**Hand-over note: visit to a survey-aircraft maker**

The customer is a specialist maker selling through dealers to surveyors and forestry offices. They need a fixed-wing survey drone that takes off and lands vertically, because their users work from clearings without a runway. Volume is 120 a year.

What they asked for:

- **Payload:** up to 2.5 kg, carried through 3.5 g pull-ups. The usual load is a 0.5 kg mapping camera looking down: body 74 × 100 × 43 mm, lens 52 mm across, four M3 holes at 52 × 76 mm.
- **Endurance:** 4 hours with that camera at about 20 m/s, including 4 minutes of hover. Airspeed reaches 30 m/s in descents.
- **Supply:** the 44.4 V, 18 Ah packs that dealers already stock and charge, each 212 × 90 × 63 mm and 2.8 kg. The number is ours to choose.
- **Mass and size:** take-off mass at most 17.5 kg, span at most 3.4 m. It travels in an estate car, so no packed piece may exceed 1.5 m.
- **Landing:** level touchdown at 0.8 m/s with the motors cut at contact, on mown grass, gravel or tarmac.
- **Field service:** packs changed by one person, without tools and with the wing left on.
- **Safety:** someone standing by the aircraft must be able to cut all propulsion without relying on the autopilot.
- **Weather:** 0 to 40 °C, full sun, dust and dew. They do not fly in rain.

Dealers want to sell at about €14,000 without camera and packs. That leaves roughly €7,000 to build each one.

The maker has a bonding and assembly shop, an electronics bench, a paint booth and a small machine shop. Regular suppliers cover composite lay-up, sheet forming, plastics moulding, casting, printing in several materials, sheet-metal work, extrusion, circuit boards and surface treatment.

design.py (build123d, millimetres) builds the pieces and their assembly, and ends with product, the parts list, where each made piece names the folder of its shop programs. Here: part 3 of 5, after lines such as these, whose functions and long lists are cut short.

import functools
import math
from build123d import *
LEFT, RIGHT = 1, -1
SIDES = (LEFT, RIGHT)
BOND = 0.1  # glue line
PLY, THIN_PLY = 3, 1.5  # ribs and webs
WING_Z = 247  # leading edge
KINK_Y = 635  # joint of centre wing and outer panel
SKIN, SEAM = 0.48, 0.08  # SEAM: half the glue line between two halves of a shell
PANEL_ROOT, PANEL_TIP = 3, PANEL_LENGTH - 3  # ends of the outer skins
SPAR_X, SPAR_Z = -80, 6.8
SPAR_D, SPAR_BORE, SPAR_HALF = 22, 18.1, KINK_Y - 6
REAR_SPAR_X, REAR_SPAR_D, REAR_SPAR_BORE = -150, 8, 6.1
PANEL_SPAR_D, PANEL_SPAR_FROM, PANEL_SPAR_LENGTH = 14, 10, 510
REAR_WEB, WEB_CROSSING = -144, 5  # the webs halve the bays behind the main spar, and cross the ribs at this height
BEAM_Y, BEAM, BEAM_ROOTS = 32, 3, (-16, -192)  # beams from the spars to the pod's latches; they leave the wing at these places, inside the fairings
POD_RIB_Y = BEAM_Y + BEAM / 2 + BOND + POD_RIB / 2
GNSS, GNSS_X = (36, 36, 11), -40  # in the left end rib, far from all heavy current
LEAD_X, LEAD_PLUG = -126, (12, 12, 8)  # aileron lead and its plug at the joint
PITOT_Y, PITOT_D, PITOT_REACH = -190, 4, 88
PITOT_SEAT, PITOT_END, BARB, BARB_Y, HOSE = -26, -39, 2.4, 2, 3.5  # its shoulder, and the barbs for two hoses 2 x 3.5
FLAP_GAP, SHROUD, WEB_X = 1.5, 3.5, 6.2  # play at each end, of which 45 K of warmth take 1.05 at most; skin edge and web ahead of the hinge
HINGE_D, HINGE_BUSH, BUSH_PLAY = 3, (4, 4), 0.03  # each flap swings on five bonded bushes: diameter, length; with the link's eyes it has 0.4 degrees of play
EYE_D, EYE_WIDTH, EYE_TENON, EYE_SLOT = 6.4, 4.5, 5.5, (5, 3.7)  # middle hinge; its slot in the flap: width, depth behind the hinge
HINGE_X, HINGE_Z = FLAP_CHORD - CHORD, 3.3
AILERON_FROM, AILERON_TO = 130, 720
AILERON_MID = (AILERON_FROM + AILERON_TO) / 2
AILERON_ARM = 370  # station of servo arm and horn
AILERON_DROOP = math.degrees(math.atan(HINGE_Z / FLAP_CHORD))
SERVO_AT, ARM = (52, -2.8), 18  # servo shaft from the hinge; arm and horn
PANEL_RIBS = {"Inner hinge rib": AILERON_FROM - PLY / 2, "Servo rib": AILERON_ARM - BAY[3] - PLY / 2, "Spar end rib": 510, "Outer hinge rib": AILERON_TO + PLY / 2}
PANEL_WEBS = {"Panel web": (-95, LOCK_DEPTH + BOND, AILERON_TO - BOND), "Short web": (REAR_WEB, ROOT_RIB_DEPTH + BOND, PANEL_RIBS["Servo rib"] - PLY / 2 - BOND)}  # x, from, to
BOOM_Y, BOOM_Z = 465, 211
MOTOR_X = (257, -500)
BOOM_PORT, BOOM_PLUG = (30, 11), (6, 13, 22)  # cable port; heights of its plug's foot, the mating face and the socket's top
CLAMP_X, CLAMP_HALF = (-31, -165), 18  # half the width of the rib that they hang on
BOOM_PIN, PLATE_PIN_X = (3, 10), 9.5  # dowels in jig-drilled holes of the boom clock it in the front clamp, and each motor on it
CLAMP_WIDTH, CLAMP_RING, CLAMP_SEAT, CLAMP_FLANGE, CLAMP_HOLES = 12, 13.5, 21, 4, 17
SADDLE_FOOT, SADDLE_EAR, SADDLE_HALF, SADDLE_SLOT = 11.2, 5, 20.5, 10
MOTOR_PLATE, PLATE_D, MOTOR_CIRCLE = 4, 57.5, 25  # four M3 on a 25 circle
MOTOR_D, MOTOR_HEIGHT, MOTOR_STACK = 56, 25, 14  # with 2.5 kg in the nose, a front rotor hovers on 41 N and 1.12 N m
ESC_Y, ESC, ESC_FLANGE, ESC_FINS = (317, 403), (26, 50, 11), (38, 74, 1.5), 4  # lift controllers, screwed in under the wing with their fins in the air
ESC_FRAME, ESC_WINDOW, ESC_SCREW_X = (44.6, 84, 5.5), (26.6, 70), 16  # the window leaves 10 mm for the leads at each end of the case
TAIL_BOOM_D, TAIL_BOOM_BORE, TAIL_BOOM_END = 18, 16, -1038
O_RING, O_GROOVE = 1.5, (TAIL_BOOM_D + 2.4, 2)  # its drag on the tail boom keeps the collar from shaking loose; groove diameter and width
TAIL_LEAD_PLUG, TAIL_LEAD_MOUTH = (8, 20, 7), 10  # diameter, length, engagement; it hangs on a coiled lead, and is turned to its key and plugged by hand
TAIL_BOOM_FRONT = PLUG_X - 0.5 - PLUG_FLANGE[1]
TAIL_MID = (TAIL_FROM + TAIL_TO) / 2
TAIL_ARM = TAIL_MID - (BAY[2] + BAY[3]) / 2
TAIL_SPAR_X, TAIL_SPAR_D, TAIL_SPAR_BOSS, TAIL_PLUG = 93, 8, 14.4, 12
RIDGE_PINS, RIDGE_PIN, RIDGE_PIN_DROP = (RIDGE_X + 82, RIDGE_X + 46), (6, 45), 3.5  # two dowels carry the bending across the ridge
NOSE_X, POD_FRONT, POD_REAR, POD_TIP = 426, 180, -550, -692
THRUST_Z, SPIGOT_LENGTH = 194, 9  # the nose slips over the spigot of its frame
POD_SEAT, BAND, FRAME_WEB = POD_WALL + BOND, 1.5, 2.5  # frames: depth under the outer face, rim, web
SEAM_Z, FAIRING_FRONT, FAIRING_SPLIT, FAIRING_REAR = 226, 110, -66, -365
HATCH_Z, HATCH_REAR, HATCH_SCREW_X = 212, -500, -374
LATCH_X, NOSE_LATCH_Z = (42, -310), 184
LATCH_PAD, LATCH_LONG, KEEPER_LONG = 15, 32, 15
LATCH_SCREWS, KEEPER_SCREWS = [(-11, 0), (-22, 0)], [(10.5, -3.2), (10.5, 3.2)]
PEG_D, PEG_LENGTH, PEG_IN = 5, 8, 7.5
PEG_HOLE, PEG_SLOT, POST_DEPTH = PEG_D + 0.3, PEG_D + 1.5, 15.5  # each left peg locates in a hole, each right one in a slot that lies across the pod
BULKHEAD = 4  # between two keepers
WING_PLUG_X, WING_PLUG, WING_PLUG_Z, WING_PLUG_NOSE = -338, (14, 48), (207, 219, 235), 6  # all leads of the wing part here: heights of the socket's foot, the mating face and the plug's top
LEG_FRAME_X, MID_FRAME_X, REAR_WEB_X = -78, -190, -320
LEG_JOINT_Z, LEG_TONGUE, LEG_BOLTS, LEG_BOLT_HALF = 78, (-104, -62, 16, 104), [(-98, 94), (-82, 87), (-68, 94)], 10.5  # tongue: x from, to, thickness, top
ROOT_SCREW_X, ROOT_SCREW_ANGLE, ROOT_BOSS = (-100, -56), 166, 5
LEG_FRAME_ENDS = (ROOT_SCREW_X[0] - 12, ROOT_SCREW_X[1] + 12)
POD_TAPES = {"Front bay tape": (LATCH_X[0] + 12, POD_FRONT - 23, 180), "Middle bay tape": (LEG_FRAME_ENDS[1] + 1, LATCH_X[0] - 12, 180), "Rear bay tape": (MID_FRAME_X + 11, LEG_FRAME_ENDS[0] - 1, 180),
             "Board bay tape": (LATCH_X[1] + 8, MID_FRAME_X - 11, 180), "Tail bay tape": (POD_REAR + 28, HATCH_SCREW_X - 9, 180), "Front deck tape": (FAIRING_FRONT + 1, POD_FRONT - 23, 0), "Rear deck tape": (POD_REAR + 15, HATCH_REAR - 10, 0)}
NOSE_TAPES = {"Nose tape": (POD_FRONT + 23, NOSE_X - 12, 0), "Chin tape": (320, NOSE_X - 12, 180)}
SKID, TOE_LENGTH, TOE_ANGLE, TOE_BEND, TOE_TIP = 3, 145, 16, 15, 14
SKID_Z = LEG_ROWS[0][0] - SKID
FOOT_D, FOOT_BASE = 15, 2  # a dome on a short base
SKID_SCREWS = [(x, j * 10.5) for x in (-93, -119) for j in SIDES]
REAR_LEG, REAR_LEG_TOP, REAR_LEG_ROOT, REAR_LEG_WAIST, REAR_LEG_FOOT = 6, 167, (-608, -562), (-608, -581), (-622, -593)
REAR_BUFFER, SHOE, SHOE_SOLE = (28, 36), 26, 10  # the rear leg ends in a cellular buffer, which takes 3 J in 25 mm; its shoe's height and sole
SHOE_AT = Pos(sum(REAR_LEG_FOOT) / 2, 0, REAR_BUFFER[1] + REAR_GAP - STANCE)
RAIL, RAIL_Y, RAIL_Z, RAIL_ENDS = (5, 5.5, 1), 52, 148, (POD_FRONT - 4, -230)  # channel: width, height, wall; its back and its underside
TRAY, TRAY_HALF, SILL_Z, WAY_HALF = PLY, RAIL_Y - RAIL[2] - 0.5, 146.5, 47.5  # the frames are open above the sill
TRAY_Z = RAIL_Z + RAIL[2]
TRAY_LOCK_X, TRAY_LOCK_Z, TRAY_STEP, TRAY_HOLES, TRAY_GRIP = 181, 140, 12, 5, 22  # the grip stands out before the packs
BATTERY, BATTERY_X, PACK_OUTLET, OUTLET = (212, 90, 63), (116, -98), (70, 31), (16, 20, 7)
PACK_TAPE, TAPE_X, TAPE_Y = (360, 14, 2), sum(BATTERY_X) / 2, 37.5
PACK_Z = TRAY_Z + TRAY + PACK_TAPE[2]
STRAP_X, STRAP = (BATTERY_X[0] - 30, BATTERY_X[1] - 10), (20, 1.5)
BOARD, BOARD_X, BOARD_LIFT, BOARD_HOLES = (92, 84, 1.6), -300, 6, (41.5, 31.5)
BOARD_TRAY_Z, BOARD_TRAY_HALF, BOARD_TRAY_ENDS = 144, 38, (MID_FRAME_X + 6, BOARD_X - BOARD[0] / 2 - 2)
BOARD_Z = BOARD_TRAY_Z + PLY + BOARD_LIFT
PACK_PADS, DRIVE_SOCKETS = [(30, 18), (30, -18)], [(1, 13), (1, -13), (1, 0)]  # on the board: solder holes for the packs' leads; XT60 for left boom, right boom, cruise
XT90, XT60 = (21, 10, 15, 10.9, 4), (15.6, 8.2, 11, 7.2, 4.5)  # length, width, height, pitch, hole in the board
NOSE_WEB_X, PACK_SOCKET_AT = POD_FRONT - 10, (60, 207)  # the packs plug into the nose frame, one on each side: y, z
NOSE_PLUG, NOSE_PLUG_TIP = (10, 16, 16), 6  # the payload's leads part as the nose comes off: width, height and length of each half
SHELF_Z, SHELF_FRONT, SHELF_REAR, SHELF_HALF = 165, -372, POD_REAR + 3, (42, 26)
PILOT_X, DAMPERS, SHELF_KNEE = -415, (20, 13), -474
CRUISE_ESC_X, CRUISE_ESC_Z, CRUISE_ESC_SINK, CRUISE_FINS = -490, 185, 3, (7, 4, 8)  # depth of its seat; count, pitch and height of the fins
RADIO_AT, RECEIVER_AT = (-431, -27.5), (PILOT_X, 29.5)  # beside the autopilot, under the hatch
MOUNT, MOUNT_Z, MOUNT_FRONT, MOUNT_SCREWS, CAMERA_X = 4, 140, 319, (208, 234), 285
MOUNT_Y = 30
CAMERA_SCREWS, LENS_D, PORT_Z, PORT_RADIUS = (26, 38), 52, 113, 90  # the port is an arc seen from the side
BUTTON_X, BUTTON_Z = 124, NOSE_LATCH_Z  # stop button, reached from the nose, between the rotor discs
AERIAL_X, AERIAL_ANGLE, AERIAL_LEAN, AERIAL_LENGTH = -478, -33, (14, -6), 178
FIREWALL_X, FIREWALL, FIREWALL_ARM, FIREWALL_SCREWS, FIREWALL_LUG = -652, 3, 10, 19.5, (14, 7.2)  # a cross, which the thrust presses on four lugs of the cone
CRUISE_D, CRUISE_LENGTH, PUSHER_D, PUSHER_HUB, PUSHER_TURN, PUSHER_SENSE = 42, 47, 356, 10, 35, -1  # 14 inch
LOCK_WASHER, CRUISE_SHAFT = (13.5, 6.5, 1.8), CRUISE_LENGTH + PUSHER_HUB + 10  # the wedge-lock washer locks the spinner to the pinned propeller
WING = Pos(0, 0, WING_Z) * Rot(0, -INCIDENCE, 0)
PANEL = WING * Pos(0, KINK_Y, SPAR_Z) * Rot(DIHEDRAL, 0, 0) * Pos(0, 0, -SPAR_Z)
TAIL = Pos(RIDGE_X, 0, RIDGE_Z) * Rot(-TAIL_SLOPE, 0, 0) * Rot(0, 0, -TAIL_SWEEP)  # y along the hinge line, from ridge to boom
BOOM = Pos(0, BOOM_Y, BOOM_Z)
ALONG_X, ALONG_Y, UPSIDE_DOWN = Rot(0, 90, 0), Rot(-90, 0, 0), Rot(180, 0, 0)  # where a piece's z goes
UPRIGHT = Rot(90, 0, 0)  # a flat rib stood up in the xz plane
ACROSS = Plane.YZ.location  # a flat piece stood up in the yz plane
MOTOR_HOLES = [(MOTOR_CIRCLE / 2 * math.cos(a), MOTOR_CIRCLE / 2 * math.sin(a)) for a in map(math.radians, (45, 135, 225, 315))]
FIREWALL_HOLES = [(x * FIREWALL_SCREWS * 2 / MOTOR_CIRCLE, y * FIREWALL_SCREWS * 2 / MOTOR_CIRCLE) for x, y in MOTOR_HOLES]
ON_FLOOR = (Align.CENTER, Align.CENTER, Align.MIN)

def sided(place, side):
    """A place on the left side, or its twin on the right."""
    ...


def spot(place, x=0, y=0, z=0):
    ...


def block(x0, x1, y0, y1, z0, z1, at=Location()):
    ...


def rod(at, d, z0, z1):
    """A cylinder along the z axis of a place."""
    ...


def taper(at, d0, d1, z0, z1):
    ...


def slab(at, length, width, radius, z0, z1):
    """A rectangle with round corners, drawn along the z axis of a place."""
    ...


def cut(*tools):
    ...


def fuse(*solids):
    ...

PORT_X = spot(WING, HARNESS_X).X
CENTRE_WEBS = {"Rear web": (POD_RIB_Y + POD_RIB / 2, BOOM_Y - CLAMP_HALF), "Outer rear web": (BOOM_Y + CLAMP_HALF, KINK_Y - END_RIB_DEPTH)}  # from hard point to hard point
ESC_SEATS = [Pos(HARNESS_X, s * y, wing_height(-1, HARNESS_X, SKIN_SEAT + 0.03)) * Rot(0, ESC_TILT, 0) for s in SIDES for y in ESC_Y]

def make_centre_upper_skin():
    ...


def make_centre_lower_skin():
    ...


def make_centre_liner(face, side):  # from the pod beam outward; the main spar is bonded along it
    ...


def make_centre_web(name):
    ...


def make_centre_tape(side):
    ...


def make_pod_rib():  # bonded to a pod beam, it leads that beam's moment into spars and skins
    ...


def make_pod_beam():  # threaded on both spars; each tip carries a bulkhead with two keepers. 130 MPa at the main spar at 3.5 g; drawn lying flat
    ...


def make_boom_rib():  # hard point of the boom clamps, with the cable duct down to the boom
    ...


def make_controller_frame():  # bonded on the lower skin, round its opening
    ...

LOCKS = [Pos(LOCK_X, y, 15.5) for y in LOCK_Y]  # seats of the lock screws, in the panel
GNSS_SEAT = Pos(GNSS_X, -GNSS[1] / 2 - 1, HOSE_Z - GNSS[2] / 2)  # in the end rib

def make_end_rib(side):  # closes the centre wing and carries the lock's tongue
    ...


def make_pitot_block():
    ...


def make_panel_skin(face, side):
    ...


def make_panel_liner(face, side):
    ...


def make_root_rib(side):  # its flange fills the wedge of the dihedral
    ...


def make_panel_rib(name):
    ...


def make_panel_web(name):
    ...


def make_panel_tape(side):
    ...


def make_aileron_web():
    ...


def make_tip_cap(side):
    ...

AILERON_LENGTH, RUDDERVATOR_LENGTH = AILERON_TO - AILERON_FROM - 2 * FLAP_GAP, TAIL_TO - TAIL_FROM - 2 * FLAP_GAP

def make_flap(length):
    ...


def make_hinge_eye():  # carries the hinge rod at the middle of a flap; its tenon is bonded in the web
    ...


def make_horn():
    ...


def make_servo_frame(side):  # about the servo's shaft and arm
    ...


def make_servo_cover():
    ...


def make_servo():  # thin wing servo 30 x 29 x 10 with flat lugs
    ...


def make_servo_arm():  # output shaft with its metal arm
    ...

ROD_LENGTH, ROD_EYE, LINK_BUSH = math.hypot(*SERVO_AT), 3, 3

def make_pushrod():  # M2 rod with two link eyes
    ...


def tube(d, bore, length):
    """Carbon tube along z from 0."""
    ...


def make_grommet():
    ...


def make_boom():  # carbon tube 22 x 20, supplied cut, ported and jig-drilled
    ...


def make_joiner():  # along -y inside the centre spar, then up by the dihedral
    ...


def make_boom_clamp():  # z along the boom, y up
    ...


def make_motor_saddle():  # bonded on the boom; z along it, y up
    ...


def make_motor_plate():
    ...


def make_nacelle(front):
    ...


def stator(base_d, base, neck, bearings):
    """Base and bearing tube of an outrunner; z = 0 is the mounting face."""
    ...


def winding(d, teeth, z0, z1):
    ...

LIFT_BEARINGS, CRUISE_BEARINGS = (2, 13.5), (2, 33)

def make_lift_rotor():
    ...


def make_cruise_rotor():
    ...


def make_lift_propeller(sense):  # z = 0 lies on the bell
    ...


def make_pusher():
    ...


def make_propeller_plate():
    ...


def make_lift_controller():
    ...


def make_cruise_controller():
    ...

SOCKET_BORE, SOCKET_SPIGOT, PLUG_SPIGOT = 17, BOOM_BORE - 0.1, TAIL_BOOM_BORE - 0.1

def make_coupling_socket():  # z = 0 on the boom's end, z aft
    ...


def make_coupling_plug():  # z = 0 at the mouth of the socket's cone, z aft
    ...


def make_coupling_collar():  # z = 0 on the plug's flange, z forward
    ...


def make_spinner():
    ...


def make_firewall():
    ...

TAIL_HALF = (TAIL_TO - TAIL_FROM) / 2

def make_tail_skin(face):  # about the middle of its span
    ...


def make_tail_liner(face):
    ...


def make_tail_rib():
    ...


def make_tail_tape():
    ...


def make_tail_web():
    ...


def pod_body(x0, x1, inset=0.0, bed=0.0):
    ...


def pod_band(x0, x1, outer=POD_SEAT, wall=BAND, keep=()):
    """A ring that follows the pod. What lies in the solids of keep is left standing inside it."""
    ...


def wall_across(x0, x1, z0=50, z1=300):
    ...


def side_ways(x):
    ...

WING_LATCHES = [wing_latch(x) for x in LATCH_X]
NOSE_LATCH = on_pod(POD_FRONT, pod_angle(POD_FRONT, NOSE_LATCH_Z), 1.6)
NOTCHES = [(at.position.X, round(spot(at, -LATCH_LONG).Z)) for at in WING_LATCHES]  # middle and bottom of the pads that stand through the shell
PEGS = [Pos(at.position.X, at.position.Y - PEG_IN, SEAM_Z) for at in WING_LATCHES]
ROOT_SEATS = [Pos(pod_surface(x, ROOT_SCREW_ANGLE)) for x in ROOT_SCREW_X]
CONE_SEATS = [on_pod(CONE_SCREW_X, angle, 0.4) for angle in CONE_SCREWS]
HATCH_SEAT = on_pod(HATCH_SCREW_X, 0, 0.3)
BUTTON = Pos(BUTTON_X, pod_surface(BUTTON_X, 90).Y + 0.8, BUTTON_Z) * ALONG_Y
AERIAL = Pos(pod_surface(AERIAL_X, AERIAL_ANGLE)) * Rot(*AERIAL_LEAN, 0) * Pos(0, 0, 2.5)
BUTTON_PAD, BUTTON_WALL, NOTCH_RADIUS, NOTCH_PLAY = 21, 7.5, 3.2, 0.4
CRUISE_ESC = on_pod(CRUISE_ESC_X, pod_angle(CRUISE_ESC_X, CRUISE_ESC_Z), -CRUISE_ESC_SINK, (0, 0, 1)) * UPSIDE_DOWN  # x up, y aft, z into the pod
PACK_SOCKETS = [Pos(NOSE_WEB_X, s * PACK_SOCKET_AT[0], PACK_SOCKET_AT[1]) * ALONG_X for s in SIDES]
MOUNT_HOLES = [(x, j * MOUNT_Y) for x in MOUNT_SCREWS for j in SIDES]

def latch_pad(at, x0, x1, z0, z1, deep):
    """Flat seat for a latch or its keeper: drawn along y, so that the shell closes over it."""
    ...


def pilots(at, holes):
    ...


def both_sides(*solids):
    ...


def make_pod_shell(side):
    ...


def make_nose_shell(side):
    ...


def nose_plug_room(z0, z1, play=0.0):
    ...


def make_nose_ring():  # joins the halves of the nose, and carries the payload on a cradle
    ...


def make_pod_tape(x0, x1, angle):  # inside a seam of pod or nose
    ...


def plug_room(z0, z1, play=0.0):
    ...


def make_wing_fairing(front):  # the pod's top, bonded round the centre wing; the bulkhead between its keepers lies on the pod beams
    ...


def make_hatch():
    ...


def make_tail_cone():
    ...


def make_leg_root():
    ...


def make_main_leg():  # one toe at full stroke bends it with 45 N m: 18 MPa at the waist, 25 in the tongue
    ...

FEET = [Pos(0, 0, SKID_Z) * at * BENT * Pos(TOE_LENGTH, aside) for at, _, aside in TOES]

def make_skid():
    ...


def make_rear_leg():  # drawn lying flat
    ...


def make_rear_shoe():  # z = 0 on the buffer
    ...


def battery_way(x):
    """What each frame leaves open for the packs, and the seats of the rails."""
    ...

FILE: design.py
def tray_ledge(x0, x1, half):
    return block(x0, x1, -half, half, BOARD_TRAY_Z - 2, BOARD_TRAY_Z)


def latch_post(k):
    (x, bottom), at = NOTCHES[k], WING_LATCHES[k]
    post = latch_pad(at, x - LATCH_PAD / 2, x + LATCH_PAD / 2, bottom, SEAM_Z + 5, POST_DEPTH) & block(x - 20, x + 20, 0, 100, 0, SEAM_Z)
    return both_sides(post)


def latch_post_holes(k):
    with BuildSketch(mode=Mode.PRIVATE) as outline:
        SlotOverall(PEG_SLOT, PEG_HOLE, 90)
    slot = Solid.extrude(outline.face(), (0, 0, -PEG_LENGTH - 1)).moved(sided(PEGS[k], RIGHT))
    return rod(PEGS[k], PEG_HOLE, -PEG_LENGTH - 1, 1), slot, *both_sides(*pilots(WING_LATCHES[k], LATCH_SCREWS))


def belly_hole(x, z, d):
    return rod(Pos(x, 0, z) * ALONG_X, d, -20, 20)


def make_nose_frame():
    web, z, x0, x1 = NOSE_WEB_X, NOSE_LATCH_Z, BUTTON_X - BUTTON_PAD / 2 - 2, POD_FRONT - 22
    tongue = lambda y: block(x0 - 2, web, y, 100, z - BUTTON_PAD / 2 - 3, z + BUTTON_PAD / 2 + 3)  # out to the stop button
    pack_socket = lambda at, play, z0, z1: slab(at, XT90[0] + 2 * play, XT90[1] + 2 * play, 2 + play, z0, z1)
    lock = Pos(TRAY_LOCK_X, 0, TRAY_LOCK_Z)
    with BuildPart() as frame:
        add(pod_band(x0, POD_FRONT + SPIGOT_LENGTH, POD_SEAT + 0.75 * BOND, keep=[wall_across(web, web + FRAME_WEB), tongue(spot(BUTTON, z=1.5 - BUTTON_WALL).Y)]))
        cut(wall_across(x0 - 1, x1) - tongue(0))
        fuse(rod(BUTTON, BUTTON_PAD, -BUTTON_WALL, 0), nose_plug_room(0, 10, 1.5), *(pack_socket(at, 1.5, 0, 10) for at in PACK_SOCKETS))
        fuse(slab(lock * Pos(-2, 0), 18, 24, 4, 0, SILL_Z - TRAY_LOCK_Z), block(web - 4, web + 6, -WAY_HALF, WAY_HALF, SILL_Z - 2, SILL_Z))  # boss of the tray's thumb screw
        cut(rod(BUTTON, 12.2, -10, 1), nose_plug_room(-1, 11, BOND), *(pack_socket(at, BOND, -1, 11) for at in PACK_SOCKETS), rod(lock, 5, 0, 10))
        cut(*battery_way(web), block(POD_FRONT - 0.5, POD_FRONT + 10, -100, 100, z - LATCH_PAD / 2 - 0.4, z + LATCH_PAD / 2 + 0.4))
        fuse(*both_sides(latch_pad(NOSE_LATCH, POD_FRONT - LATCH_LONG, POD_FRONT, z - LATCH_PAD / 2, z + LATCH_PAD / 2, 9)))
        cut(*both_sides(*pilots(NOSE_LATCH, LATCH_SCREWS)), *(slab(Pos(web, j * 24, 126) * ACROSS, 32, 20, 9, -5, 5) for j in SIDES))
    return frame.part


def make_front_frame():
    x = NOTCHES[0][0]
    with BuildPart() as frame:
        add(pod_band(x - 11, x + 11, keep=[wall_across(x - FRAME_WEB / 2, x + FRAME_WEB / 2)]))
        cut(*battery_way(x), wall_across(x - 20, x + 20, SEAM_Z - 0.5), belly_hole(x, 130, 22), *side_ways(x))
        fuse(*latch_post(0))
        cut(*latch_post_holes(0))
    return frame.part


def make_leg_frame():  # a floor of three webs and two ribs, which leads the leg's loads into the pod's sides and the rails
    x, (x0, x1) = LEG_FRAME_X, LEG_FRAME_ENDS
    webs = [wall_across(x - FRAME_WEB, x + FRAME_WEB), wall_across(x0, x0 + 2), wall_across(x1 - 2, x1)]
    ribs = both_sides(block(x0, x1, 23, 25.5, 50, SILL_Z - 4), *(rod(seat, 11, -3, ROOT_BOSS) for seat in ROOT_SEATS))
    with BuildPart() as frame:
        add(pod_band(x0, x1, wall=2, keep=[*webs, *ribs]))
        cut(wall_across(x0 - 1, x - 7, RAIL_Z - BOND), wall_across(x + 7, x1 + 1, RAIL_Z - BOND), *battery_way(x), wall_across(x0, x1, SEAM_Z - 0.5), *side_ways(x))
        cut(*both_sides(*(rod(seat, 4.4, -3, ROOT_BOSS) for seat in ROOT_SEATS)))
    return frame.part


def make_middle_frame():
    x, half = MID_FRAME_X, BOARD_TRAY_HALF + 2 * BOND
    with BuildPart() as frame:
        add(pod_band(x - 10, x + 10, keep=[wall_across(x - FRAME_WEB / 2, x + FRAME_WEB / 2)]))
        cut(*battery_way(x), wall_across(x - 20, x + 20, SEAM_Z - 0.5), block(x - 5, x + 5, -half, half, BOARD_TRAY_Z, RAIL_Z), *side_ways(x))
        add(tray_ledge(x - 6, x + 6, BOARD_TRAY_HALF))
    return frame.part


def make_rear_frame():
    x, hoop = NOTCHES[1][0], FAIRING_REAR + 7
    web = wall_across(REAR_WEB_X - FRAME_WEB, REAR_WEB_X) - slab(Pos(REAR_WEB_X, 0, BOARD_TRAY_Z + 70) * ACROSS, BOARD[1] + 2, 140, 2, -5, 5)
    bridge = wall_across(WING_PLUG_X - WING_PLUG[0] / 2 - 1.5, WING_PLUG_X + WING_PLUG[0] / 2 + 1.5, WING_PLUG_Z[0] - 7, WING_PLUG_Z[0] + 3)  # seat of the wing's socket
    with BuildPart() as frame:
        add(pod_band(HATCH_SCREW_X - 8, x + 6.5, keep=[web, bridge, wall_across(SHELF_FRONT - 8, SHELF_FRONT - 5, 50, SHELF_Z), rod(HATCH_SEAT, 9, -10, 0)]))
        cut(wall_across(hoop, x + 10, SEAM_Z - 0.5), wall_across(hoop, REAR_WEB_X - 6, 50, 170) - block(hoop, x, -12, 12, 50, 160))
        fuse(tray_ledge(REAR_WEB_X - 4, REAR_WEB_X + 4.5, BOARD_TRAY_HALF - 2), *latch_post(1))
        cut(*latch_post_holes(1), plug_room(*WING_PLUG_Z[:2], BOND), rod(HATCH_SEAT, 4, -11, 0), belly_hole(SHELF_FRONT - 6, 149, 20))
    return frame.part


def make_tail_frame():
    with BuildPart() as frame:
        add(pod_band(POD_REAR - 12, POD_REAR + 14, POD_SEAT + BOND, wall=2, keep=[wall_across(SHELF_REAR, SHELF_REAR + 6, 50, SHELF_Z), *(rod(seat, 7.5, -10.5, 0) for seat in CONE_SEATS)]))
        cut(*(rod(seat, 2.3, -11, 0) for seat in CONE_SEATS), block(POD_REAR - 13, POD_REAR - 7, -REAR_LEG / 2 - 3, REAR_LEG / 2 + 3, 100, 160))
    return frame.part


def make_cruise_frame():  # bonded in the left shell, behind its opening; the controller's seat stands through that
    deep = ESC_FRAME[2] - 1
    with BuildPart() as frame:
        add(pod_body(CRUISE_ESC_X - 50, CRUISE_ESC_X + 50, POD_SEAT + BOND / 2) & slab(CRUISE_ESC, *ESC_FRAME[:2], 3, -10, deep))
        cut(slab(CRUISE_ESC, ESC_FLANGE[0] + 0.8, ESC_FLANGE[1] + 0.8, 3.4, -10, 0))
        fuse(slab(CRUISE_ESC, *ESC_FLANGE[:2], 3, 0, deep), slab(CRUISE_ESC, ESC_FRAME[0] - 4, 8, 2, deep - 1, deep + 1))
        cut(slab(CRUISE_ESC, *ESC_WINDOW, 2, -1, 10), *(rod(CRUISE_ESC * Pos(i * ESC_SCREW_X, 0), 1.7, -1, 10) for i in SIDES))
    return frame.part


BOARD_SCREWS = [(BOARD_X + i * BOARD_HOLES[0], j * BOARD_HOLES[1]) for i in SIDES for j in SIDES]


def make_rail():  # z = 0 at its rear end, x from its back toward the tray
    width, height, wall = RAIL
    with BuildPart() as rail:
        with BuildSketch():
            Rectangle(width, height, align=(Align.MIN, Align.CENTER))
            with Locations((wall, 0)):
                Rectangle(width, height - 2 * wall, align=(Align.MIN, Align.CENTER), mode=Mode.SUBTRACT)
        extrude(amount=RAIL_ENDS[0] - RAIL_ENDS[1])
    return rail.part


def make_battery_tray():  # its rear corners lead into the rails; each strap lies in a waist
    front, rear = (x + way * BATTERY[0] / 2 for x, way in zip(BATTERY_X, SIDES))
    side, waist = [(front + TRAY_GRIP, TRAY_HALF), (rear + 12, TRAY_HALF), (rear, TRAY_HALF - 4)], 16
    with BuildPart() as tray:
        with BuildSketch() as outline:
            Polygon(*side, *((x, -y) for x, y in side[::-1]), align=None)
            fillet(outline.vertices(), 4)
            with Locations(*((x, j * (BATTERY[1] + waist) / 2) for x in STRAP_X for j in SIDES)):
                SlotOverall(STRAP[0] + waist, waist, mode=Mode.SUBTRACT)
            with Locations((TAPE_X - 22, 0)), GridLocations(92, 0, 4, 1):
                RectangleRounded(78, 56, 10, mode=Mode.SUBTRACT)
            with Locations(*((front + 8, j * TRAY_HALF / 2) for j in SIDES)):  # for two fingers
                SlotOverall(26, 16, 90, mode=Mode.SUBTRACT)
            with Locations(*((TRAY_LOCK_X + k * TRAY_STEP, 0) for k in range(TRAY_HOLES))):
                Circle(2.15, mode=Mode.SUBTRACT)
        extrude(amount=TRAY)
    return tray.part


def make_board_tray():
    front, rear = BOARD_TRAY_ENDS
    with BuildPart() as tray:
        with BuildSketch():
            with Locations(((front + rear) / 2, 0)):
                RectangleRounded(front - rear, 2 * BOARD_TRAY_HALF, 3)
            with Locations(((MID_FRAME_X + REAR_WEB_X) / 2, 0)):
                RectangleRounded(MID_FRAME_X - REAR_WEB_X - 18, 2 * BOARD_HOLES[1] - 15, 10, mode=Mode.SUBTRACT)
            with Locations(*BOARD_SCREWS):
                Circle(1.7, mode=Mode.SUBTRACT)
        extrude(amount=PLY)
    return tray.part

def make_avionics_shelf():
    with BuildPart() as shelf:
        with BuildSketch() as outline:
            side = [(SHELF_FRONT, SHELF_HALF[0]), (SHELF_KNEE, SHELF_HALF[0] - 6), (SHELF_REAR, SHELF_HALF[1])]
            Polygon(*side, *((x, -y) for x, y in side[::-1]), align=None)
            fillet(outline.vertices(), 3)
            with Locations((PILOT_X, 0)):
                RectangleRounded(2 * DAMPERS[0] - 12, 2 * DAMPERS[1] + 8, 5, mode=Mode.SUBTRACT)
            with Locations((SHELF_KNEE - 18, 0)):
                RectangleRounded(84, 2 * SHELF_HALF[1] - 14, 10, mode=Mode.SUBTRACT)
        extrude(amount=2)
    return shelf.part


CAMERA_HOLES = [(CAMERA_X + i * CAMERA_SCREWS[0], j * CAMERA_SCREWS[1]) for i in SIDES for j in SIDES]


def make_payload_mount():
    with BuildPart() as mount:
        with BuildSketch() as outline:
            side = [(MOUNT_FRONT, 46), (MOUNT_SCREWS[1], 46), (MOUNT_SCREWS[0] - 6, 38)]
            Polygon(*side, *((x, -y) for x, y in side[::-1]), align=None)
            fillet(outline.vertices(), 4)
            with Locations((CAMERA_X, 0)):
                Circle(LENS_D / 2 + 1, mode=Mode.SUBTRACT)
            with Locations((MOUNT_SCREWS[1] - 5, 0)):
                RectangleRounded(36, 2 * MOUNT_Y - 22, 8, mode=Mode.SUBTRACT)
            with Locations(*MOUNT_HOLES, *CAMERA_HOLES):
                Circle(1.7, mode=Mode.SUBTRACT)
        extrude(amount=MOUNT)
    return mount.part


def make_power_board():
    with BuildPart() as board:
        with BuildSketch():
            Rectangle(*BOARD[:2])
            with GridLocations(2 * BOARD_HOLES[0], 2 * BOARD_HOLES[1], 2, 2):
                Circle(1.6, mode=Mode.SUBTRACT)
            for sockets, size in ((PACK_PADS, XT90), (DRIVE_SOCKETS, XT60)):
                with Locations(*sockets), GridLocations(size[3], 0, 2, 1):
                    Circle(size[4] / 2, mode=Mode.SUBTRACT)
        extrude(amount=BOARD[2])
    return board.part


def unit(length, width, height, radius=2):
    """A cased unit standing on z = 0."""
    with BuildPart() as case:
        add(slab(Location(), length, width, radius, 0, height))
    return case.part


def make_power_socket(size):
    with BuildPart() as socket:
        add(unit(*size[:3]))
        cut(slab(Location(), size[0] - 2, size[1] - 2, 1, size[2] / 2, size[2]))
    return socket.part


def make_power_plug(size):  # z = 0 on the socket's rim
    with BuildPart() as plug:
        fuse(unit(*size[:3]), slab(Location(), size[0] - 1.96, size[1] - 1.96, 1, 0.5 - size[2] / 2, 0))
    return plug.part


def port_body(inset, z0, z1):
    return slab(Location(), BOOM_PORT[0] - 2 * inset, BOOM_PORT[1] - 2 * inset, 4.8 - inset, z0, z1)


def make_boom_plug():  # mates as the boom is offered up to the wing; z = 0 on the boom's axis
    foot, face, _ = BOOM_PLUG
    with BuildPart() as plug:
        fuse(port_body(BOND, foot, face), port_body(1.5, face, face + 6))
        chamfer(plug.faces().sort_by(Axis.Z)[-1].edges(), 1)
    return plug.part


def make_boom_socket():
    _, face, top = BOOM_PLUG
    with BuildPart() as socket:
        add(port_body(BOND, face, top))
        cut(port_body(1.2, face, face + 6.5))
    return socket.part


def make_wing_plug():  # mates as the latches draw the wing down on its pegs
    _, face, top = WING_PLUG_Z
    with BuildPart() as plug:
        fuse(plug_room(face, top), plug_room(face - WING_PLUG_NOSE, face, -1.8))
        chamfer(plug.faces().sort_by(Axis.Z)[0].edges(), 1)
    return plug.part


def make_wing_socket():
    foot, face, _ = WING_PLUG_Z
    with BuildPart() as socket:
        add(plug_room(foot, face))
        cut(plug_room(face - WING_PLUG_NOSE - 0.5, face, -1.3))
    return socket.part


def make_nose_socket():
    face = NOSE_PLUG[2]
    with BuildPart() as socket:
        add(nose_plug_room(0, face))
        cut(nose_plug_room(face - NOSE_PLUG_TIP - 0.5, face, -1))
    return socket.part


def make_nose_plug():  # mates as the nose slips over its spigot
    face = NOSE_PLUG[2]
    with BuildPart() as plug:
        fuse(nose_plug_room(face, 2 * face), nose_plug_room(face - NOSE_PLUG_TIP, face, -1.5))
        chamfer(plug.faces().sort_by(Axis.X)[0].edges(), 0.4)
    return plug.part


def make_thumb_screw():  # DIN 653 M4 x 12; the origin is under the head
    with BuildPart() as piece:
        fuse(rod(Location(), 4, -12, 0), rod(Location(), 16, 0, 3.5))
        chamfer(piece.edges().sort_by(Axis.Z)[0], 0.5)
    return piece.part


def make_standoff():  # z = 0 on the tray
    with BuildPart() as standoff:
        fuse(nut(3, 5.5, BOARD_LIFT), rod(Location(), 3, -8, 0), rod(Location(), 4, 0, 1))
    return standoff.part


def make_o_ring():
    with BuildPart() as o_ring:
        Torus((TAIL_BOOM_D + O_RING) / 2, O_RING / 2)
    return o_ring.part


def make_battery():
    with BuildPart() as pack:
        Box(*BATTERY, align=ON_FLOOR)
        fillet(pack.edges().filter_by(Axis.X), 3)
        add(slab(Pos(*PACK_OUTLET), *OUTLET[:2], 2, BATTERY[2], BATTERY[2] + OUTLET[2]))
    return pack.part


def make_strap():  # round pack and tray
    height = PACK_Z + BATTERY[2] - TRAY_Z
    with BuildPart() as strap:
        with BuildSketch(Plane.YZ):
            with Locations((0, height / 2)):
                RectangleRounded(BATTERY[1] + 2 * STRAP[1], height + 2 * STRAP[1], STRAP[1])
                Rectangle(BATTERY[1], height, mode=Mode.SUBTRACT)
        extrude(amount=STRAP[0] / 2, both=True)
    return strap.part


def make_camera():  # lens down; z = 0 is its mounting face
    with BuildPart() as camera:
        fuse(slab(Location(), 74, 100, 6, 0, 43), rod(Location(), LENS_D, -24, 0))
        cut(rod(Location(), LENS_D - 10, -24, -22), *(rod(Pos(x - CAMERA_X, y), 3, 0, 7) for x, y in CAMERA_HOLES))
    return camera.part


def make_airspeed_sensor():  # z = 0 on its back; one barb for the total pressure, one for the static
    with BuildPart() as sensor:
        fuse(unit(*SENSOR), *(rod(Pos(0, j * BARB_Y), BARB, 0, SENSOR[2] + 6) for j in SIDES))
    return sensor.part


def make_latch():  # closed toggle latch: x toward the keeper, z = 0 on its seat
    with BuildPart() as latch:
        fuse(block(-27, -6, -5.5, 5.5, 0, 0.8), block(-27, -6, -5.5, -4.5, 0, 5), block(-27, -6, 4.5, 5.5, 0, 5), block(-32, -26, -5.5, 5.5, 4, 5), block(-17.5, -15.5, -5.5, 5.5, 3, 5))
        add(slab(Pos(-6.3, 0), 24, 14, 3, 2.2, 3.8) - slab(Pos(-6.3, 0), 20.8, 10.8, 1.4, 2, 4))
        cut(*(rod(Pos(x, y), 2.4, 0, 1) for x, y in LATCH_SCREWS))
    return latch.part


def make_keeper():
    with BuildPart() as keeper:
        fuse(block(1.5, KEEPER_LONG - 1, -6, 6, 0, 0.8), block(2.9, 4.1, -3.5, 3.5, 0, 5), block(2.9, 6.5, -3.5, 3.5, 3.9, 5))
        cut(*(rod(Pos(x, y), 2.4, 0, 1) for x, y in KEEPER_SCREWS))
    return keeper.part


def make_aerial():  # SMA bulkhead whip
    with BuildPart() as aerial:
        fuse(rod(Location(), 6.35, -13, 0), rod(Location(), 9.5, 0, 24), taper(Location(), 8.5, 6.5, 24, AERIAL_LENGTH))
        fillet(aerial.edges().sort_by(Axis.Z)[-1], 2.5)
    return aerial.part


def make_button():
    with BuildPart() as button:
        fuse(rod(Location(), 12, -18, 0), rod(Location(), 15, 0, 1.5), rod(Location(), 9, 1.5, 2.2))
    return button.part


def make_pitot():  # two tubes in one: the inner opens at the tip, the outer by four holes in its side
    with BuildPart() as pitot:
        add(rod(ALONG_X, PITOT_D, PITOT_SEAT, PITOT_REACH))
        fillet(pitot.edges().sort_by(Axis.X)[-1], 1)
        fuse(rod(ALONG_X, 8, PITOT_SEAT - 6, PITOT_SEAT), *(rod(Pos(0, j * BARB_Y) * ALONG_X, BARB, PITOT_END, PITOT_SEAT - 6) for j in SIDES))
        cut(rod(ALONG_X, 1.5, PITOT_SEAT, PITOT_REACH), *(rod(Pos(0, j * BARB_Y) * ALONG_X, 1.5, PITOT_END, PITOT_SEAT - 4) for j in SIDES))
        cut(*(rod(Pos(PITOT_REACH - 24, 0) * Rot(90 * k, 0, 0), 0.8, PITOT_D / 2 - 0.6, PITOT_D) for k in range(4)))
    return pitot.part


def screw(d, length, head_d, head_h, kind="cap"):
    """The origin is under the head; a countersunk screw's is on top of it."""
    with BuildPart() as piece:
        if kind == "countersunk":
            fuse(rod(Location(), d, -length, 0), taper(Location(), d, head_d, -head_h, 0))
        else:
            fuse(rod(Location(), d, -length, 0), rod(Location(), head_d, 0, head_h))
            fillet(piece.edges().sort_by(Axis.Z)[-1], head_h * (0.1 if kind == "cap" else 0.7))
        with BuildSketch(Plane.XY.offset(0 if kind == "countersunk" else head_h)):
            RegularPolygon(d * 0.42, 6)
        extrude(amount=-head_h / 2, mode=Mode.SUBTRACT)
    return piece.part


def nut(d, across, height):
    with BuildPart() as piece:
        with BuildSketch():
            RegularPolygon(across / 2, 6, major_radius=False)
            Circle(d / 2, mode=Mode.SUBTRACT)
        extrude(amount=height)
    return piece.part


def make_insert(d, length=6):
    with BuildPart() as insert:
        add(rod(Location(), d + 1, -length, 0))
        Hole(d / 2)
    return insert.part


def make_foot():
    with BuildPart() as foot:
        with BuildSketch(Plane.XZ):
            with BuildLine():
                Polyline((FOOT_D / 2, -FOOT_BASE), (FOOT_D / 2, 0), (2, 0), (2, 10), (0, 10), (0, -FOOT_BASE - FOOT_D / 2))
                RadiusArc((0, -FOOT_BASE - FOOT_D / 2), (FOOT_D / 2, -FOOT_BASE), -FOOT_D / 2)
            make_face()
        revolve(axis=Axis.Z)
    return foot.part


def make_rear_buffer():
    d, height = REAR_BUFFER
    with BuildPart() as buffer:
        fuse(taper(Location(), d - 6, d, -height, 0), rod(Location(), 4, 0, 8))
        fillet(buffer.edges().sort_by(Axis.Z)[0], 4)
    return buffer.part


def make_lead_socket():  # fills the coupling socket's bore
    with BuildPart() as socket:
        fuse(rod(Location(), SOCKET_BORE - 0.2, -10, 0), rod(Location(), 11, 0, TAIL_LEAD_MOUTH))
        cut(rod(Location(), TAIL_LEAD_PLUG[0] - 0.04, TAIL_LEAD_MOUTH - TAIL_LEAD_PLUG[2] - 0.5, TAIL_LEAD_MOUTH))
    return socket.part


# ================================================================ places
def pair(*places):
    return [sided(at, side) for side in SIDES for at in places]


def turned_pair(at):
    """For a piece that is its own mirror image when turned half round."""
    return [at, sided(at, RIGHT) * Rot(0, 0, 180)]


def at_each(places, *offsets):
    return [at * offset for at in places for offset in offsets]


def holes(points, z):
    return [Pos(x, y, z) for x, y in points]


AFT = Rot(0, -90, 0)
END_RIB = WING * Pos(0, KINK_Y, 0)
# left aileron, right aileron, left ruddervator, right ruddervator: hinge at the horn, droop, the way along y that the servo lies
SURFACES = [*((sided(PANEL * Pos(HINGE_X, AILERON_ARM, HINGE_Z), s), AILERON_DROOP, -s) for s in SIDES), *((sided(TAIL * Pos(0, TAIL_ARM), s), 0, s) for s in SIDES)]
HORNS = [at * Rot(0, -droop, 0) for at, droop, _ in SURFACES]
BAYS = [at * Pos(SERVO_AT[0], 0, SERVO_AT[1]) for at, _, _ in SURFACES]
ARMS = [bay * Rot(0, -droop, 0) for bay, (_, droop, _) in zip(BAYS, SURFACES)]
HANDS = [hand for _, _, hand in SURFACES]
FLIPS = [Location() if hand == LEFT else UPSIDE_DOWN for hand in HANDS]
EYE_Y = 1 + BOND + ROD_EYE / 2
RODS = [at * Pos(0, -hand * EYE_Y, -ARM) * Rot(0, droop - math.degrees(math.atan2(SERVO_AT[1], SERVO_AT[0])), 0) for at, (_, droop, hand) in zip(HORNS, SURFACES)]
CLAMPS = [at * Pos(-CLAMP_WIDTH / 2, 0) * ACROSS for k in range(2) for x in CLAMP_X for at in turned_pair(BOOM * Pos(x, 0))[k:k + 1]]
CLAMP_FACES = pair(*(BOOM * Pos(x, j * CLAMP_HOLES, CLAMP_SEAT) * UPSIDE_DOWN for x in CLAMP_X for j in SIDES))
NACELLES = pair(*(BOOM * Pos(x, 0) for x in MOTOR_X))  # left front, left rear, right front, right rear
LIFT = at_each(NACELLES, Pos(0, 0, -SADDLE_FOOT - MOTOR_PLATE) * UPSIDE_DOWN)
PLATES = [at * Pos(0, 0, -SADDLE_FOOT - MOTOR_PLATE) * Rot(0, 0, 90 - 90 * fore) for at, fore in zip(NACELLES, 2 * SIDES)]
CONTROLLERS = [WING * at for at in ESC_SEATS]  # in the order of the nacelles
PROPS = at_each(LIFT, Pos(0, 0, MOTOR_HEIGHT))
CLOCKWISE, ANTICLOCKWISE = (0, 3), (1, 2)
CRUISE = Pos(FIREWALL_X, 0, THRUST_Z) * AFT
LATCHES = pair(*WING_LATCHES, NOSE_LATCH)
ON_BOARD = Pos(BOARD_X, 0, BOARD_Z + BOARD[2])
PACKS = [Pos(x, 0, PACK_Z) for x in BATTERY_X]
SHELF_TOP, DAMPER, PILOT = SHELF_Z + 2, 5, (54, 39, 18)
RADIO, RECEIVER, SENSOR = (50, 11, 28), (30, 18, 7), (18, 22, 8)
ON_BULKHEAD = Pos(NOTCHES[0][0] - BULKHEAD / 2, 0, WING_Z + 2) * AFT
MID_HINGES = [*pair(PANEL * Pos(HINGE_X, AILERON_MID, HINGE_Z)), *pair(TAIL * Pos(0, TAIL_MID))]
FLAP_SEATS = [at * Rot(0, -droop, 0) * UPRIGHT for at, (_, droop, _) in zip(MID_HINGES, SURFACES)]
# in each flap a bush at both ends, and one on each side of the slot
BUSH_SEATS = [at * Pos(0, 0, way * (z + HINGE_BUSH[1] / 2) - HINGE_BUSH[1] / 2) for at, length in zip(FLAP_SEATS, 2 * [AILERON_LENGTH] + 2 * [RUDDERVATOR_LENGTH])
              for z in (length / 2 - HINGE_BUSH[1], EYE_SLOT[0] / 2) for way in SIDES]
RAILS = [Pos(RAIL_ENDS[1], s * RAIL_Y, RAIL_Z + RAIL[1] / 2) * ACROSS * Rot(0, 0, 90 + 90 * s) for s in SIDES]
TRAY_LOCK = Pos(TRAY_LOCK_X, 0, TRAY_LOCK_Z) * UPSIDE_DOWN
ESC_SCREWS = holes([(i * ESC_SCREW_X, 0) for i in SIDES], -ESC_FLANGE[2])

if __name__ == "__main__":
    boom_rib, joiner, aileron_web, tail_rib, tail_web = make_boom_rib(), make_joiner(), make_aileron_web(), make_tail_rib(), make_tail_web()
    panel_ribs = {name: [at * UPRIGHT * piece for at in pair(PANEL * Pos(0, s))] for name, s in PANEL_RIBS.items() for piece in [make_panel_rib(name)]}
    centre_webs = {name: [at * ACROSS * piece for at in turned_pair(WING * Pos(REAR_WEB, 0))] for name in CENTRE_WEBS for piece in [make_centre_web(name)]}
    panel_webs = {name: [at * ACROSS * piece for at in turned_pair(PANEL * Pos(x, 0))] for name, (x, _, _) in PANEL_WEBS.items() for piece in [make_panel_web(name)]}
    pod_rib, pod_beam, esc_frame, tail_tape = make_pod_rib(), make_pod_beam(), make_controller_frame(), make_tail_tape()
    panel_spar, aileron_pin = tube(PANEL_SPAR_D, 12, PANEL_SPAR_LENGTH), tube(HINGE_D, 0, AILERON_TO + PLY)
    tail_spar, tail_pin = tube(TAIL_SPAR_D, 6, 2 * TAIL_HALF + 17), tube(HINGE_D, 0, 2 * TAIL_HALF + 19)
    aileron, ruddervator, horn, pushrod = make_flap(AILERON_LENGTH), make_flap(RUDDERVATOR_LENGTH), make_horn(), make_pushrod()
    servo, servo_arm, servo_cover, servo_frames = make_servo(), make_servo_arm(), make_servo_cover(), {side: make_servo_frame(side) for side in SIDES}
    boom, clamp, saddle, motor_plate, lift_esc = make_boom(), make_boom_clamp(), make_motor_saddle(), make_motor_plate(), make_lift_controller()
    front_nacelle, rear_nacelle, prop_plate = make_nacelle(True), make_nacelle(False), make_propeller_plate()
    lift_stator, lift_winding, lift_rotor, bearing = stator(40, 5, LIFT_BEARINGS[1] + 5, LIFT_BEARINGS), winding(MOTOR_D - 7, 24, 7, 7 + MOTOR_STACK), make_lift_rotor(), tube(13, 6, 5)
    clockwise, anticlockwise = make_lift_propeller(1), make_lift_propeller(-1)
    socket, plug, collar, tail_boom = make_coupling_socket(), make_coupling_plug(), make_coupling_collar(), tube(TAIL_BOOM_D, TAIL_BOOM_BORE, TAIL_BOOM_FRONT - TAIL_BOOM_END)
    tail_upper, tail_lower, lead_socket, lead_plug = make_tail_skin(1), make_tail_skin(-1), make_lead_socket(), tube(TAIL_LEAD_PLUG[0], 0, TAIL_LEAD_PLUG[1])
    panel_plug, panel_socket, boom_plug, boom_socket = unit(LEAD_PLUG[0], LEAD_PLUG[2], LEAD_PLUG[1], 1), unit(LEAD_PLUG[0], LEAD_PLUG[2], LEAD_PLUG[1], 1), make_boom_plug(), make_boom_socket()
    hinge_eye, hinge_bush, o_ring, pack_tape, rail = make_hinge_eye(), tube(HINGE_BUSH[0], HINGE_D + BUSH_PLAY, HINGE_BUSH[1]), make_o_ring(), unit(*PACK_TAPE), make_rail()
    liners = {f"{name} {where} {layer} liner": make(face, side) for where, make in (("centre", make_centre_liner), ("panel", make_panel_liner))
              for name, side in (("Left", LEFT), ("Right", RIGHT)) for layer, face in (("upper", 1), ("lower", -1))}
    liners |= {"Tail upper liner": make_tail_liner(1), "Tail lower liner": make_tail_liner(-1)}
    latch, keeper, battery, strap, damper, standoff = make_latch(), make_keeper(), make_battery(), make_strap(), tube(8, 0, DAMPER), make_standoff()
    xt90_socket, xt90_plug, xt60_socket, xt60_plug = make_power_socket(XT90), make_power_plug(XT90), make_power_socket(XT60), make_power_plug(XT60)
    m2x6, m2x8, m2_nut, m3_nut, m3_insert, m4_insert = screw(2, 6, 3.8, 2), screw(2, 8, 3.8, 2), nut(2, 4, 2.2), nut(3, 5.5, 4), make_insert(3), make_insert(4)
    m3 = {length: screw(3, length, 5.5, 3) for length in (6, 8, 10, 12, 20)}
    m4 = {length: screw(4, length, 7.6, 2.2, "button") for length in (12, 20)}
    m4_nut, long_insert, boom_pin = nut(4, 7, 5), make_insert(4, 8), tube(BOOM_PIN[0], 0, BOOM_PIN[1])
    m3_button, leg_bolt, m3_sunk, foot = screw(3, 8, 5.7, 1.65, "button"), screw(3, 25, 5.7, 1.65, "button"), screw(3, 8, 6.7, 1.85, "countersunk"), make_foot()
    prop_screw, small_tapping, large_tapping = screw(3, 12, 5.7, 1.65, "button"), screw(2.2, 6.5, 4.2, 1.8, "pan"), screw(2.9, 9.5, 5.5, 2.4, "pan")
    panel_pin, ridge_pin, link_bush, grommet = tube(6, 0, 36), tube(RIDGE_PIN[0], 0, RIDGE_PIN[1]), tube(LINK_BUSH, 2.05, ROD_EYE + 2 * BOND), make_grommet()
    along_panel = lambda x, y, z, length: [PANEL * Pos(x, y, z) * ALONG_Y, sided(PANEL * Pos(x, y + length, z), RIGHT) * ALONG_Y]
    along_tail = lambda x, length: [at * ALONG_Y * Pos(0, 0, -length / 2) for at in pair(TAIL * Pos(x, TAIL_MID + (3 if x else 0)))]
    pivot = lambda places: [at * Pos(0, -hand * (EYE_Y + ROD_EYE / 2 + BOND), -ARM) * Rot(90 * hand, 0, 0) for at, hand in zip(places, HANDS)]
    in_bays = lambda points, z: [at * Pos(x, hand * y, z) * UPSIDE_DOWN for at, hand in zip(BAYS, HANDS) for x, y in points]

    assembly = Compound(children=[
        Pos(0, SEAM) * make_pod_shell(LEFT),  # Left pod shell-1
        Pos(0, -SEAM) * make_pod_shell(RIGHT),  # Right pod shell-1
        Pos(0, SEAM) * make_nose_shell(LEFT),  # Left nose shell-1
        Pos(0, -SEAM) * make_nose_shell(RIGHT),  # Right nose shell-1
        Location() * make_nose_ring(),  # Nose ring-1
        Location() * make_pod_tape(*POD_TAPES["Front bay tape"]),  # Front bay tape-1
        Location() * make_pod_tape(*POD_TAPES["Middle bay tape"]),  # Middle bay tape-1
        Location() * make_pod_tape(*POD_TAPES["Rear bay tape"]),  # Rear bay tape-1
        Location() * make_pod_tape(*POD_TAPES["Board bay tape"]),  # Board bay tape-1
        Location() * make_pod_tape(*POD_TAPES["Tail bay tape"]),  # Tail bay tape-1
        Location() * make_pod_tape(*POD_TAPES["Front deck tape"]),  # Front deck tape-1
        Location() * make_pod_tape(*POD_TAPES["Rear deck tape"]),  # Rear deck tape-1
        Location() * make_pod_tape(*NOSE_TAPES["Nose tape"]),  # Nose tape-1
        Location() * make_pod_tape(*NOSE_TAPES["Chin tape"]),  # Chin tape-1
        Location() * make_tail_cone(),  # Tail cone-1
        Location() * make_hatch(),  # Hatch-1
        Location() * make_wing_fairing(True),  # Front fairing-1
        Location() * make_wing_fairing(False),  # Rear fairing-1
        Location() * make_nose_frame(),  # Nose frame-1
        Location() * make_front_frame(),  # Front frame-1
        Location() * make_leg_frame(),  # Leg frame-1
        Location() * make_middle_frame(),  # Middle frame-1
        Location() * make_rear_frame(),  # Rear frame-1
        Location() * make_tail_frame(),  # Tail frame-1
        Location() * make_cruise_frame(),  # Cruise frame-1
        Location() * make_leg_root(),  # Leg root-1
        Location() * make_main_leg(),  # Main leg-1
        Pos(0, 0, SKID_Z) * make_skid(),  # Skid-1
        *[at * foot for at in FEET],  # Rubber foot
        *[at * Pos(0, 0, SKID) * m4_nut for at in FEET],  # Foot nut
        *[at * UPSIDE_DOWN * m4[12] for at in holes(SKID_SCREWS, SKID_Z)],  # Skid screw
        *[at * UPSIDE_DOWN * long_insert for at in holes(SKID_SCREWS, SKID_Z + SKID)],  # Skid insert
        *[Pos(x, -LEG_BOLT_HALF, z) * UPRIGHT * leg_bolt for x, z in LEG_BOLTS],  # Leg bolt
        *[Pos(x, LEG_BOLT_HALF, z) * ALONG_Y * m3_nut for x, z in LEG_BOLTS],  # Leg nut
        UPRIGHT * make_rear_leg(),  # Rear leg-1
        SHOE_AT * make_rear_shoe(),  # Rear shoe-1
        SHOE_AT * UPSIDE_DOWN * m4_insert,  # Shoe insert-1
        SHOE_AT * make_rear_buffer(),  # Rear buffer-1
        *[at * Pos(0, 0, ROOT_BOSS) * m4[12] for at in pair(*ROOT_SEATS)],  # Root screw
        *[at * Pos(0, 0, -1.2) * m4_insert for at in pair(*ROOT_SEATS)],  # Root insert
        *[at * large_tapping for at in CONE_SEATS],  # Cone screw
        HATCH_SEAT * m3_button,  # Hatch screw-1
        HATCH_SEAT * Pos(0, 0, -2.2) * m3_insert,  # Hatch insert-1
        *[at * latch for at in LATCHES],  # Toggle latch
        *[at * keeper for at in LATCHES],  # Latch keeper
        *[at * small_tapping for at in at_each(LATCHES, *holes(LATCH_SCREWS + KEEPER_SCREWS, 0.8))],  # Latch screw
        Pos(0, 0, TRAY_Z) * make_battery_tray(),  # Battery tray-1
        *[at * rail for at in RAILS],  # Tray rail
        TRAY_LOCK * make_thumb_screw(),  # Tray screw-1
        TRAY_LOCK * m4_insert,  # Tray insert-1
        Pos(0, 0, BOARD_TRAY_Z) * make_board_tray(),  # Board tray-1
        *[at * UPSIDE_DOWN * m3_nut for at in holes(BOARD_SCREWS, BOARD_TRAY_Z)],  # Tray nut
        *[Pos(TAPE_X, s * TAPE_Y, TRAY_Z + TRAY) * pack_tape for s in SIDES],  # Battery tape
        *[at * battery for at in PACKS],  # Battery
        *[Pos(x, 0, TRAY_Z) * strap for x in STRAP_X],  # Battery strap
        Pos(BOARD_X, 0, BOARD_Z) * make_power_board(),  # Power board-1
        *[at * standoff for at in holes(BOARD_SCREWS, BOARD_TRAY_Z + PLY)],  # Board standoff
        *[at * m3[6] for at in holes(BOARD_SCREWS, BOARD_Z + BOARD[2])],  # Board screw
        *[at * xt90_socket for at in PACK_SOCKETS],  # Battery socket
        *[at * Pos(0, 0, XT90[2]) * xt90_plug for at in PACK_SOCKETS],  # Battery plug
        Location() * make_nose_socket(),  # Nose socket-1
        Location() * make_nose_plug(),  # Nose plug-1
        *[ON_BOARD * at * xt60_socket for at in holes(DRIVE_SOCKETS, 0)],  # Drive socket
        *[ON_BOARD * at * xt60_plug for at in holes(DRIVE_SOCKETS, XT60[2])],  # Drive plug
        Pos(0, 0, SHELF_Z) * make_avionics_shelf(),  # Avionics shelf-1
        *[Pos(PILOT_X + i * DAMPERS[0], j * DAMPERS[1], SHELF_TOP) * damper for i in SIDES for j in SIDES],  # Damper
        Pos(PILOT_X, 0, SHELF_TOP + DAMPER) * unit(*PILOT, 4),  # Autopilot-1
        END_RIB * GNSS_SEAT * unit(*GNSS),  # Satellite receiver-1
        Pos(*RADIO_AT, SHELF_TOP) * unit(*RADIO),  # Telemetry radio-1
        Pos(*RECEIVER_AT, SHELF_TOP) * unit(*RECEIVER),  # Control receiver-1
        ON_BULKHEAD * make_airspeed_sensor(),  # Airspeed sensor-1
        Location() * make_wing_socket(),  # Wing socket-1
        Location() * make_wing_plug(),  # Wing plug-1
        CRUISE_ESC * make_cruise_controller(),  # Cruise controller-1
        BUTTON * make_button(),  # Stop button-1
        BUTTON * Pos(0, 0, -BUTTON_WALL) * UPSIDE_DOWN * nut(12, 14, 2.5),  # Button nut-1
        AERIAL * make_aerial(),  # Aerial-1
        AERIAL * Pos(0, 0, -7) * UPSIDE_DOWN * nut(6.35, 8, 2),  # Aerial nut-1
        Pos(0, 0, MOUNT_Z) * make_payload_mount(),  # Payload mount-1
        *[at * m3[8] for at in holes(MOUNT_HOLES, MOUNT_Z + MOUNT)],  # Mount screw
        *[at * m3_insert for at in holes(MOUNT_HOLES, MOUNT_Z)],  # Mount insert
        Pos(CAMERA_X, 0, MOUNT_Z + MOUNT) * make_camera(),  # Camera-1
        *[at * UPSIDE_DOWN * m3[8] for at in holes(CAMERA_HOLES, MOUNT_Z)],  # Camera screw
        CRUISE * Pos(0, 0, -FIREWALL) * make_firewall(),  # Firewall-1
        *[CRUISE * at * UPSIDE_DOWN * m3[8] for at in holes(MOTOR_HOLES, -FIREWALL)],  # Firewall screw
        *[CRUISE * at * UPSIDE_DOWN * m3[10] for at in holes(FIREWALL_HOLES, -FIREWALL - FIREWALL_LUG[1])],  # Lug screw
        CRUISE * stator(36, 5, CRUISE_BEARINGS[1] + 5, CRUISE_BEARINGS),  # Cruise stator-1
        CRUISE * winding(CRUISE_D - 7, 12, 9, 37),  # Cruise winding-1
        *[CRUISE * Pos(0, 0, z) * bearing for z in CRUISE_BEARINGS],  # Cruise bearing
        CRUISE * make_cruise_rotor(),  # Cruise rotor-1
        CRUISE * Pos(0, 0, CRUISE_LENGTH) * Rot(0, 0, PUSHER_TURN) * make_pusher(),  # Pusher propeller-1

        CRUISE * Pos(0, 0, CRUISE_LENGTH + PUSHER_HUB) * tube(*LOCK_WASHER),  # Lock washer-1
        CRUISE * Pos(0, 0, CRUISE_LENGTH + PUSHER_HUB + LOCK_WASHER[2]) * make_spinner(),  # Spinner-1
        WING * make_centre_upper_skin(),  # Centre upper skin-1
        WING * make_centre_lower_skin(),  # Centre lower skin-1
        WING * Pos(SPAR_X, -SPAR_HALF, SPAR_Z) * ALONG_Y * tube(SPAR_D, SPAR_BORE, 2 * SPAR_HALF),  # Main spar-1
        WING * Pos(REAR_SPAR_X, -SPAR_HALF, SPAR_Z) * ALONG_Y * tube(REAR_SPAR_D, REAR_SPAR_BORE, 2 * SPAR_HALF),  # Rear spar-1
        WING * liners["Left centre upper liner"],  # Left centre upper liner-1
        WING * liners["Left centre lower liner"],  # Left centre lower liner-1
        WING * liners["Right centre upper liner"],  # Right centre upper liner-1
        WING * liners["Right centre lower liner"],  # Right centre lower liner-1
        *[Pos(0, s * BEAM_Y) * UPRIGHT * pod_beam for s in SIDES],  # Pod beam
        *[at * pod_rib for at in pair(WING * Pos(0, POD_RIB_Y))],  # Pod rib
        *centre_webs["Rear web"],  # Rear web
        *centre_webs["Outer rear web"],  # Outer rear web
        WING * make_centre_tape(LEFT),  # Left centre tape-1
        WING * make_centre_tape(RIGHT),  # Right centre tape-1
        *[at * esc_frame for at in CONTROLLERS],  # Controller frame
        *[at * boom_rib for at in pair(WING * Pos(0, BOOM_Y))],  # Boom rib
        *[at * m3_insert for at in CLAMP_FACES],  # Clamp insert
        *[at * boom_socket for at in pair(BOOM * Pos(PORT_X, 0))],  # Boom socket
        END_RIB * make_end_rib(LEFT),  # Left end rib-1
        sided(END_RIB, RIGHT) * make_end_rib(RIGHT),  # Right end rib-1
        *[WING * Pos(LEAD_X, s * KINK_Y, SPAR_Z) * Rot(90 * s, 0, 0) * panel_socket for s in SIDES],  # Panel socket
        WING * Pos(0, PITOT_Y) * make_pitot_block(),  # Pitot block-1
        WING * Pos(0, PITOT_Y) * make_pitot(),  # Pitot tube-1
        PANEL * make_panel_skin(1, LEFT),  # Left upper skin-1
        PANEL * make_panel_skin(-1, LEFT),  # Left lower skin-1
        sided(PANEL, RIGHT) * make_panel_skin(1, RIGHT),  # Right upper skin-1
        sided(PANEL, RIGHT) * make_panel_skin(-1, RIGHT),  # Right lower skin-1
        PANEL * liners["Left panel upper liner"],  # Left panel upper liner-1
        PANEL * liners["Left panel lower liner"],  # Left panel lower liner-1
        sided(PANEL, RIGHT) * liners["Right panel upper liner"],  # Right panel upper liner-1
        sided(PANEL, RIGHT) * liners["Right panel lower liner"],  # Right panel lower liner-1
        PANEL * make_root_rib(LEFT),  # Left root rib-1
        sided(PANEL, RIGHT) * make_root_rib(RIGHT),  # Right root rib-1
        PANEL * make_tip_cap(LEFT),  # Left tip cap-1
        sided(PANEL, RIGHT) * make_tip_cap(RIGHT),  # Right tip cap-1
        *panel_ribs["Inner hinge rib"],  # Inner hinge rib
        *panel_ribs["Servo rib"],  # Servo rib
        *panel_ribs["Spar end rib"],  # Spar end rib
        *panel_ribs["Outer hinge rib"],  # Outer hinge rib
        *panel_webs["Panel web"],  # Panel web
        *panel_webs["Short web"],  # Short web
        PANEL * make_panel_tape(LEFT),  # Left panel tape-1
        sided(PANEL, RIGHT) * make_panel_tape(RIGHT),  # Right panel tape-1
        *[at * ACROSS * aileron_web for at in turned_pair(PANEL * Pos(HINGE_X + WEB_X + PLY / 2, 0))],  # Aileron web
        *[at * joiner for at in turned_pair(END_RIB * Pos(SPAR_X, 0, SPAR_Z))],  # Joiner
        *[at * panel_spar for at in along_panel(SPAR_X, PANEL_SPAR_FROM, SPAR_Z, PANEL_SPAR_LENGTH)],  # Panel spar
        *[at * aileron_pin for at in along_panel(HINGE_X, PANEL_ROOT, HINGE_Z, AILERON_TO + PLY)],  # Aileron hinge rod
        *[WING * Pos(REAR_SPAR_X, s * KINK_Y - 18, SPAR_Z) * ALONG_Y * panel_pin for s in SIDES],  # Panel pin
        *[WING * Pos(LEAD_X, s * KINK_Y, SPAR_Z) * Rot(-90 * s, 0, 0) * panel_plug for s in SIDES],  # Panel plug
        *[at * m4[20] for at in pair(*at_each([PANEL], *LOCKS))],  # Lock screw
        *[at * Pos(0, 0, -14.5) * m4_insert for at in pair(*at_each([PANEL], *LOCKS))],  # Lock insert
        *[at * aileron for at in FLAP_SEATS[:2]],  # Aileron
        *[at * ruddervator for at in FLAP_SEATS[2:]],  # Ruddervator
        *[at * hinge_bush for at in BUSH_SEATS],  # Hinge bush
        *[at * hinge_eye for at in MID_HINGES],  # Hinge eye
        *[at * ALONG_Y * Pos(0, 0, -HINGE_BUSH[1] / 2) * hinge_bush for at in MID_HINGES],  # Eye bush
        *[at * horn for at in HORNS],  # Horn
        *[at * servo_frames[LEFT] for at, hand in zip(BAYS, HANDS) if hand == LEFT],  # Left-hand servo frame
        *[at * servo_frames[RIGHT] for at, hand in zip(BAYS, HANDS) if hand == RIGHT],  # Right-hand servo frame
        *[at * flip * servo for at, flip in zip(BAYS, FLIPS)],  # Servo
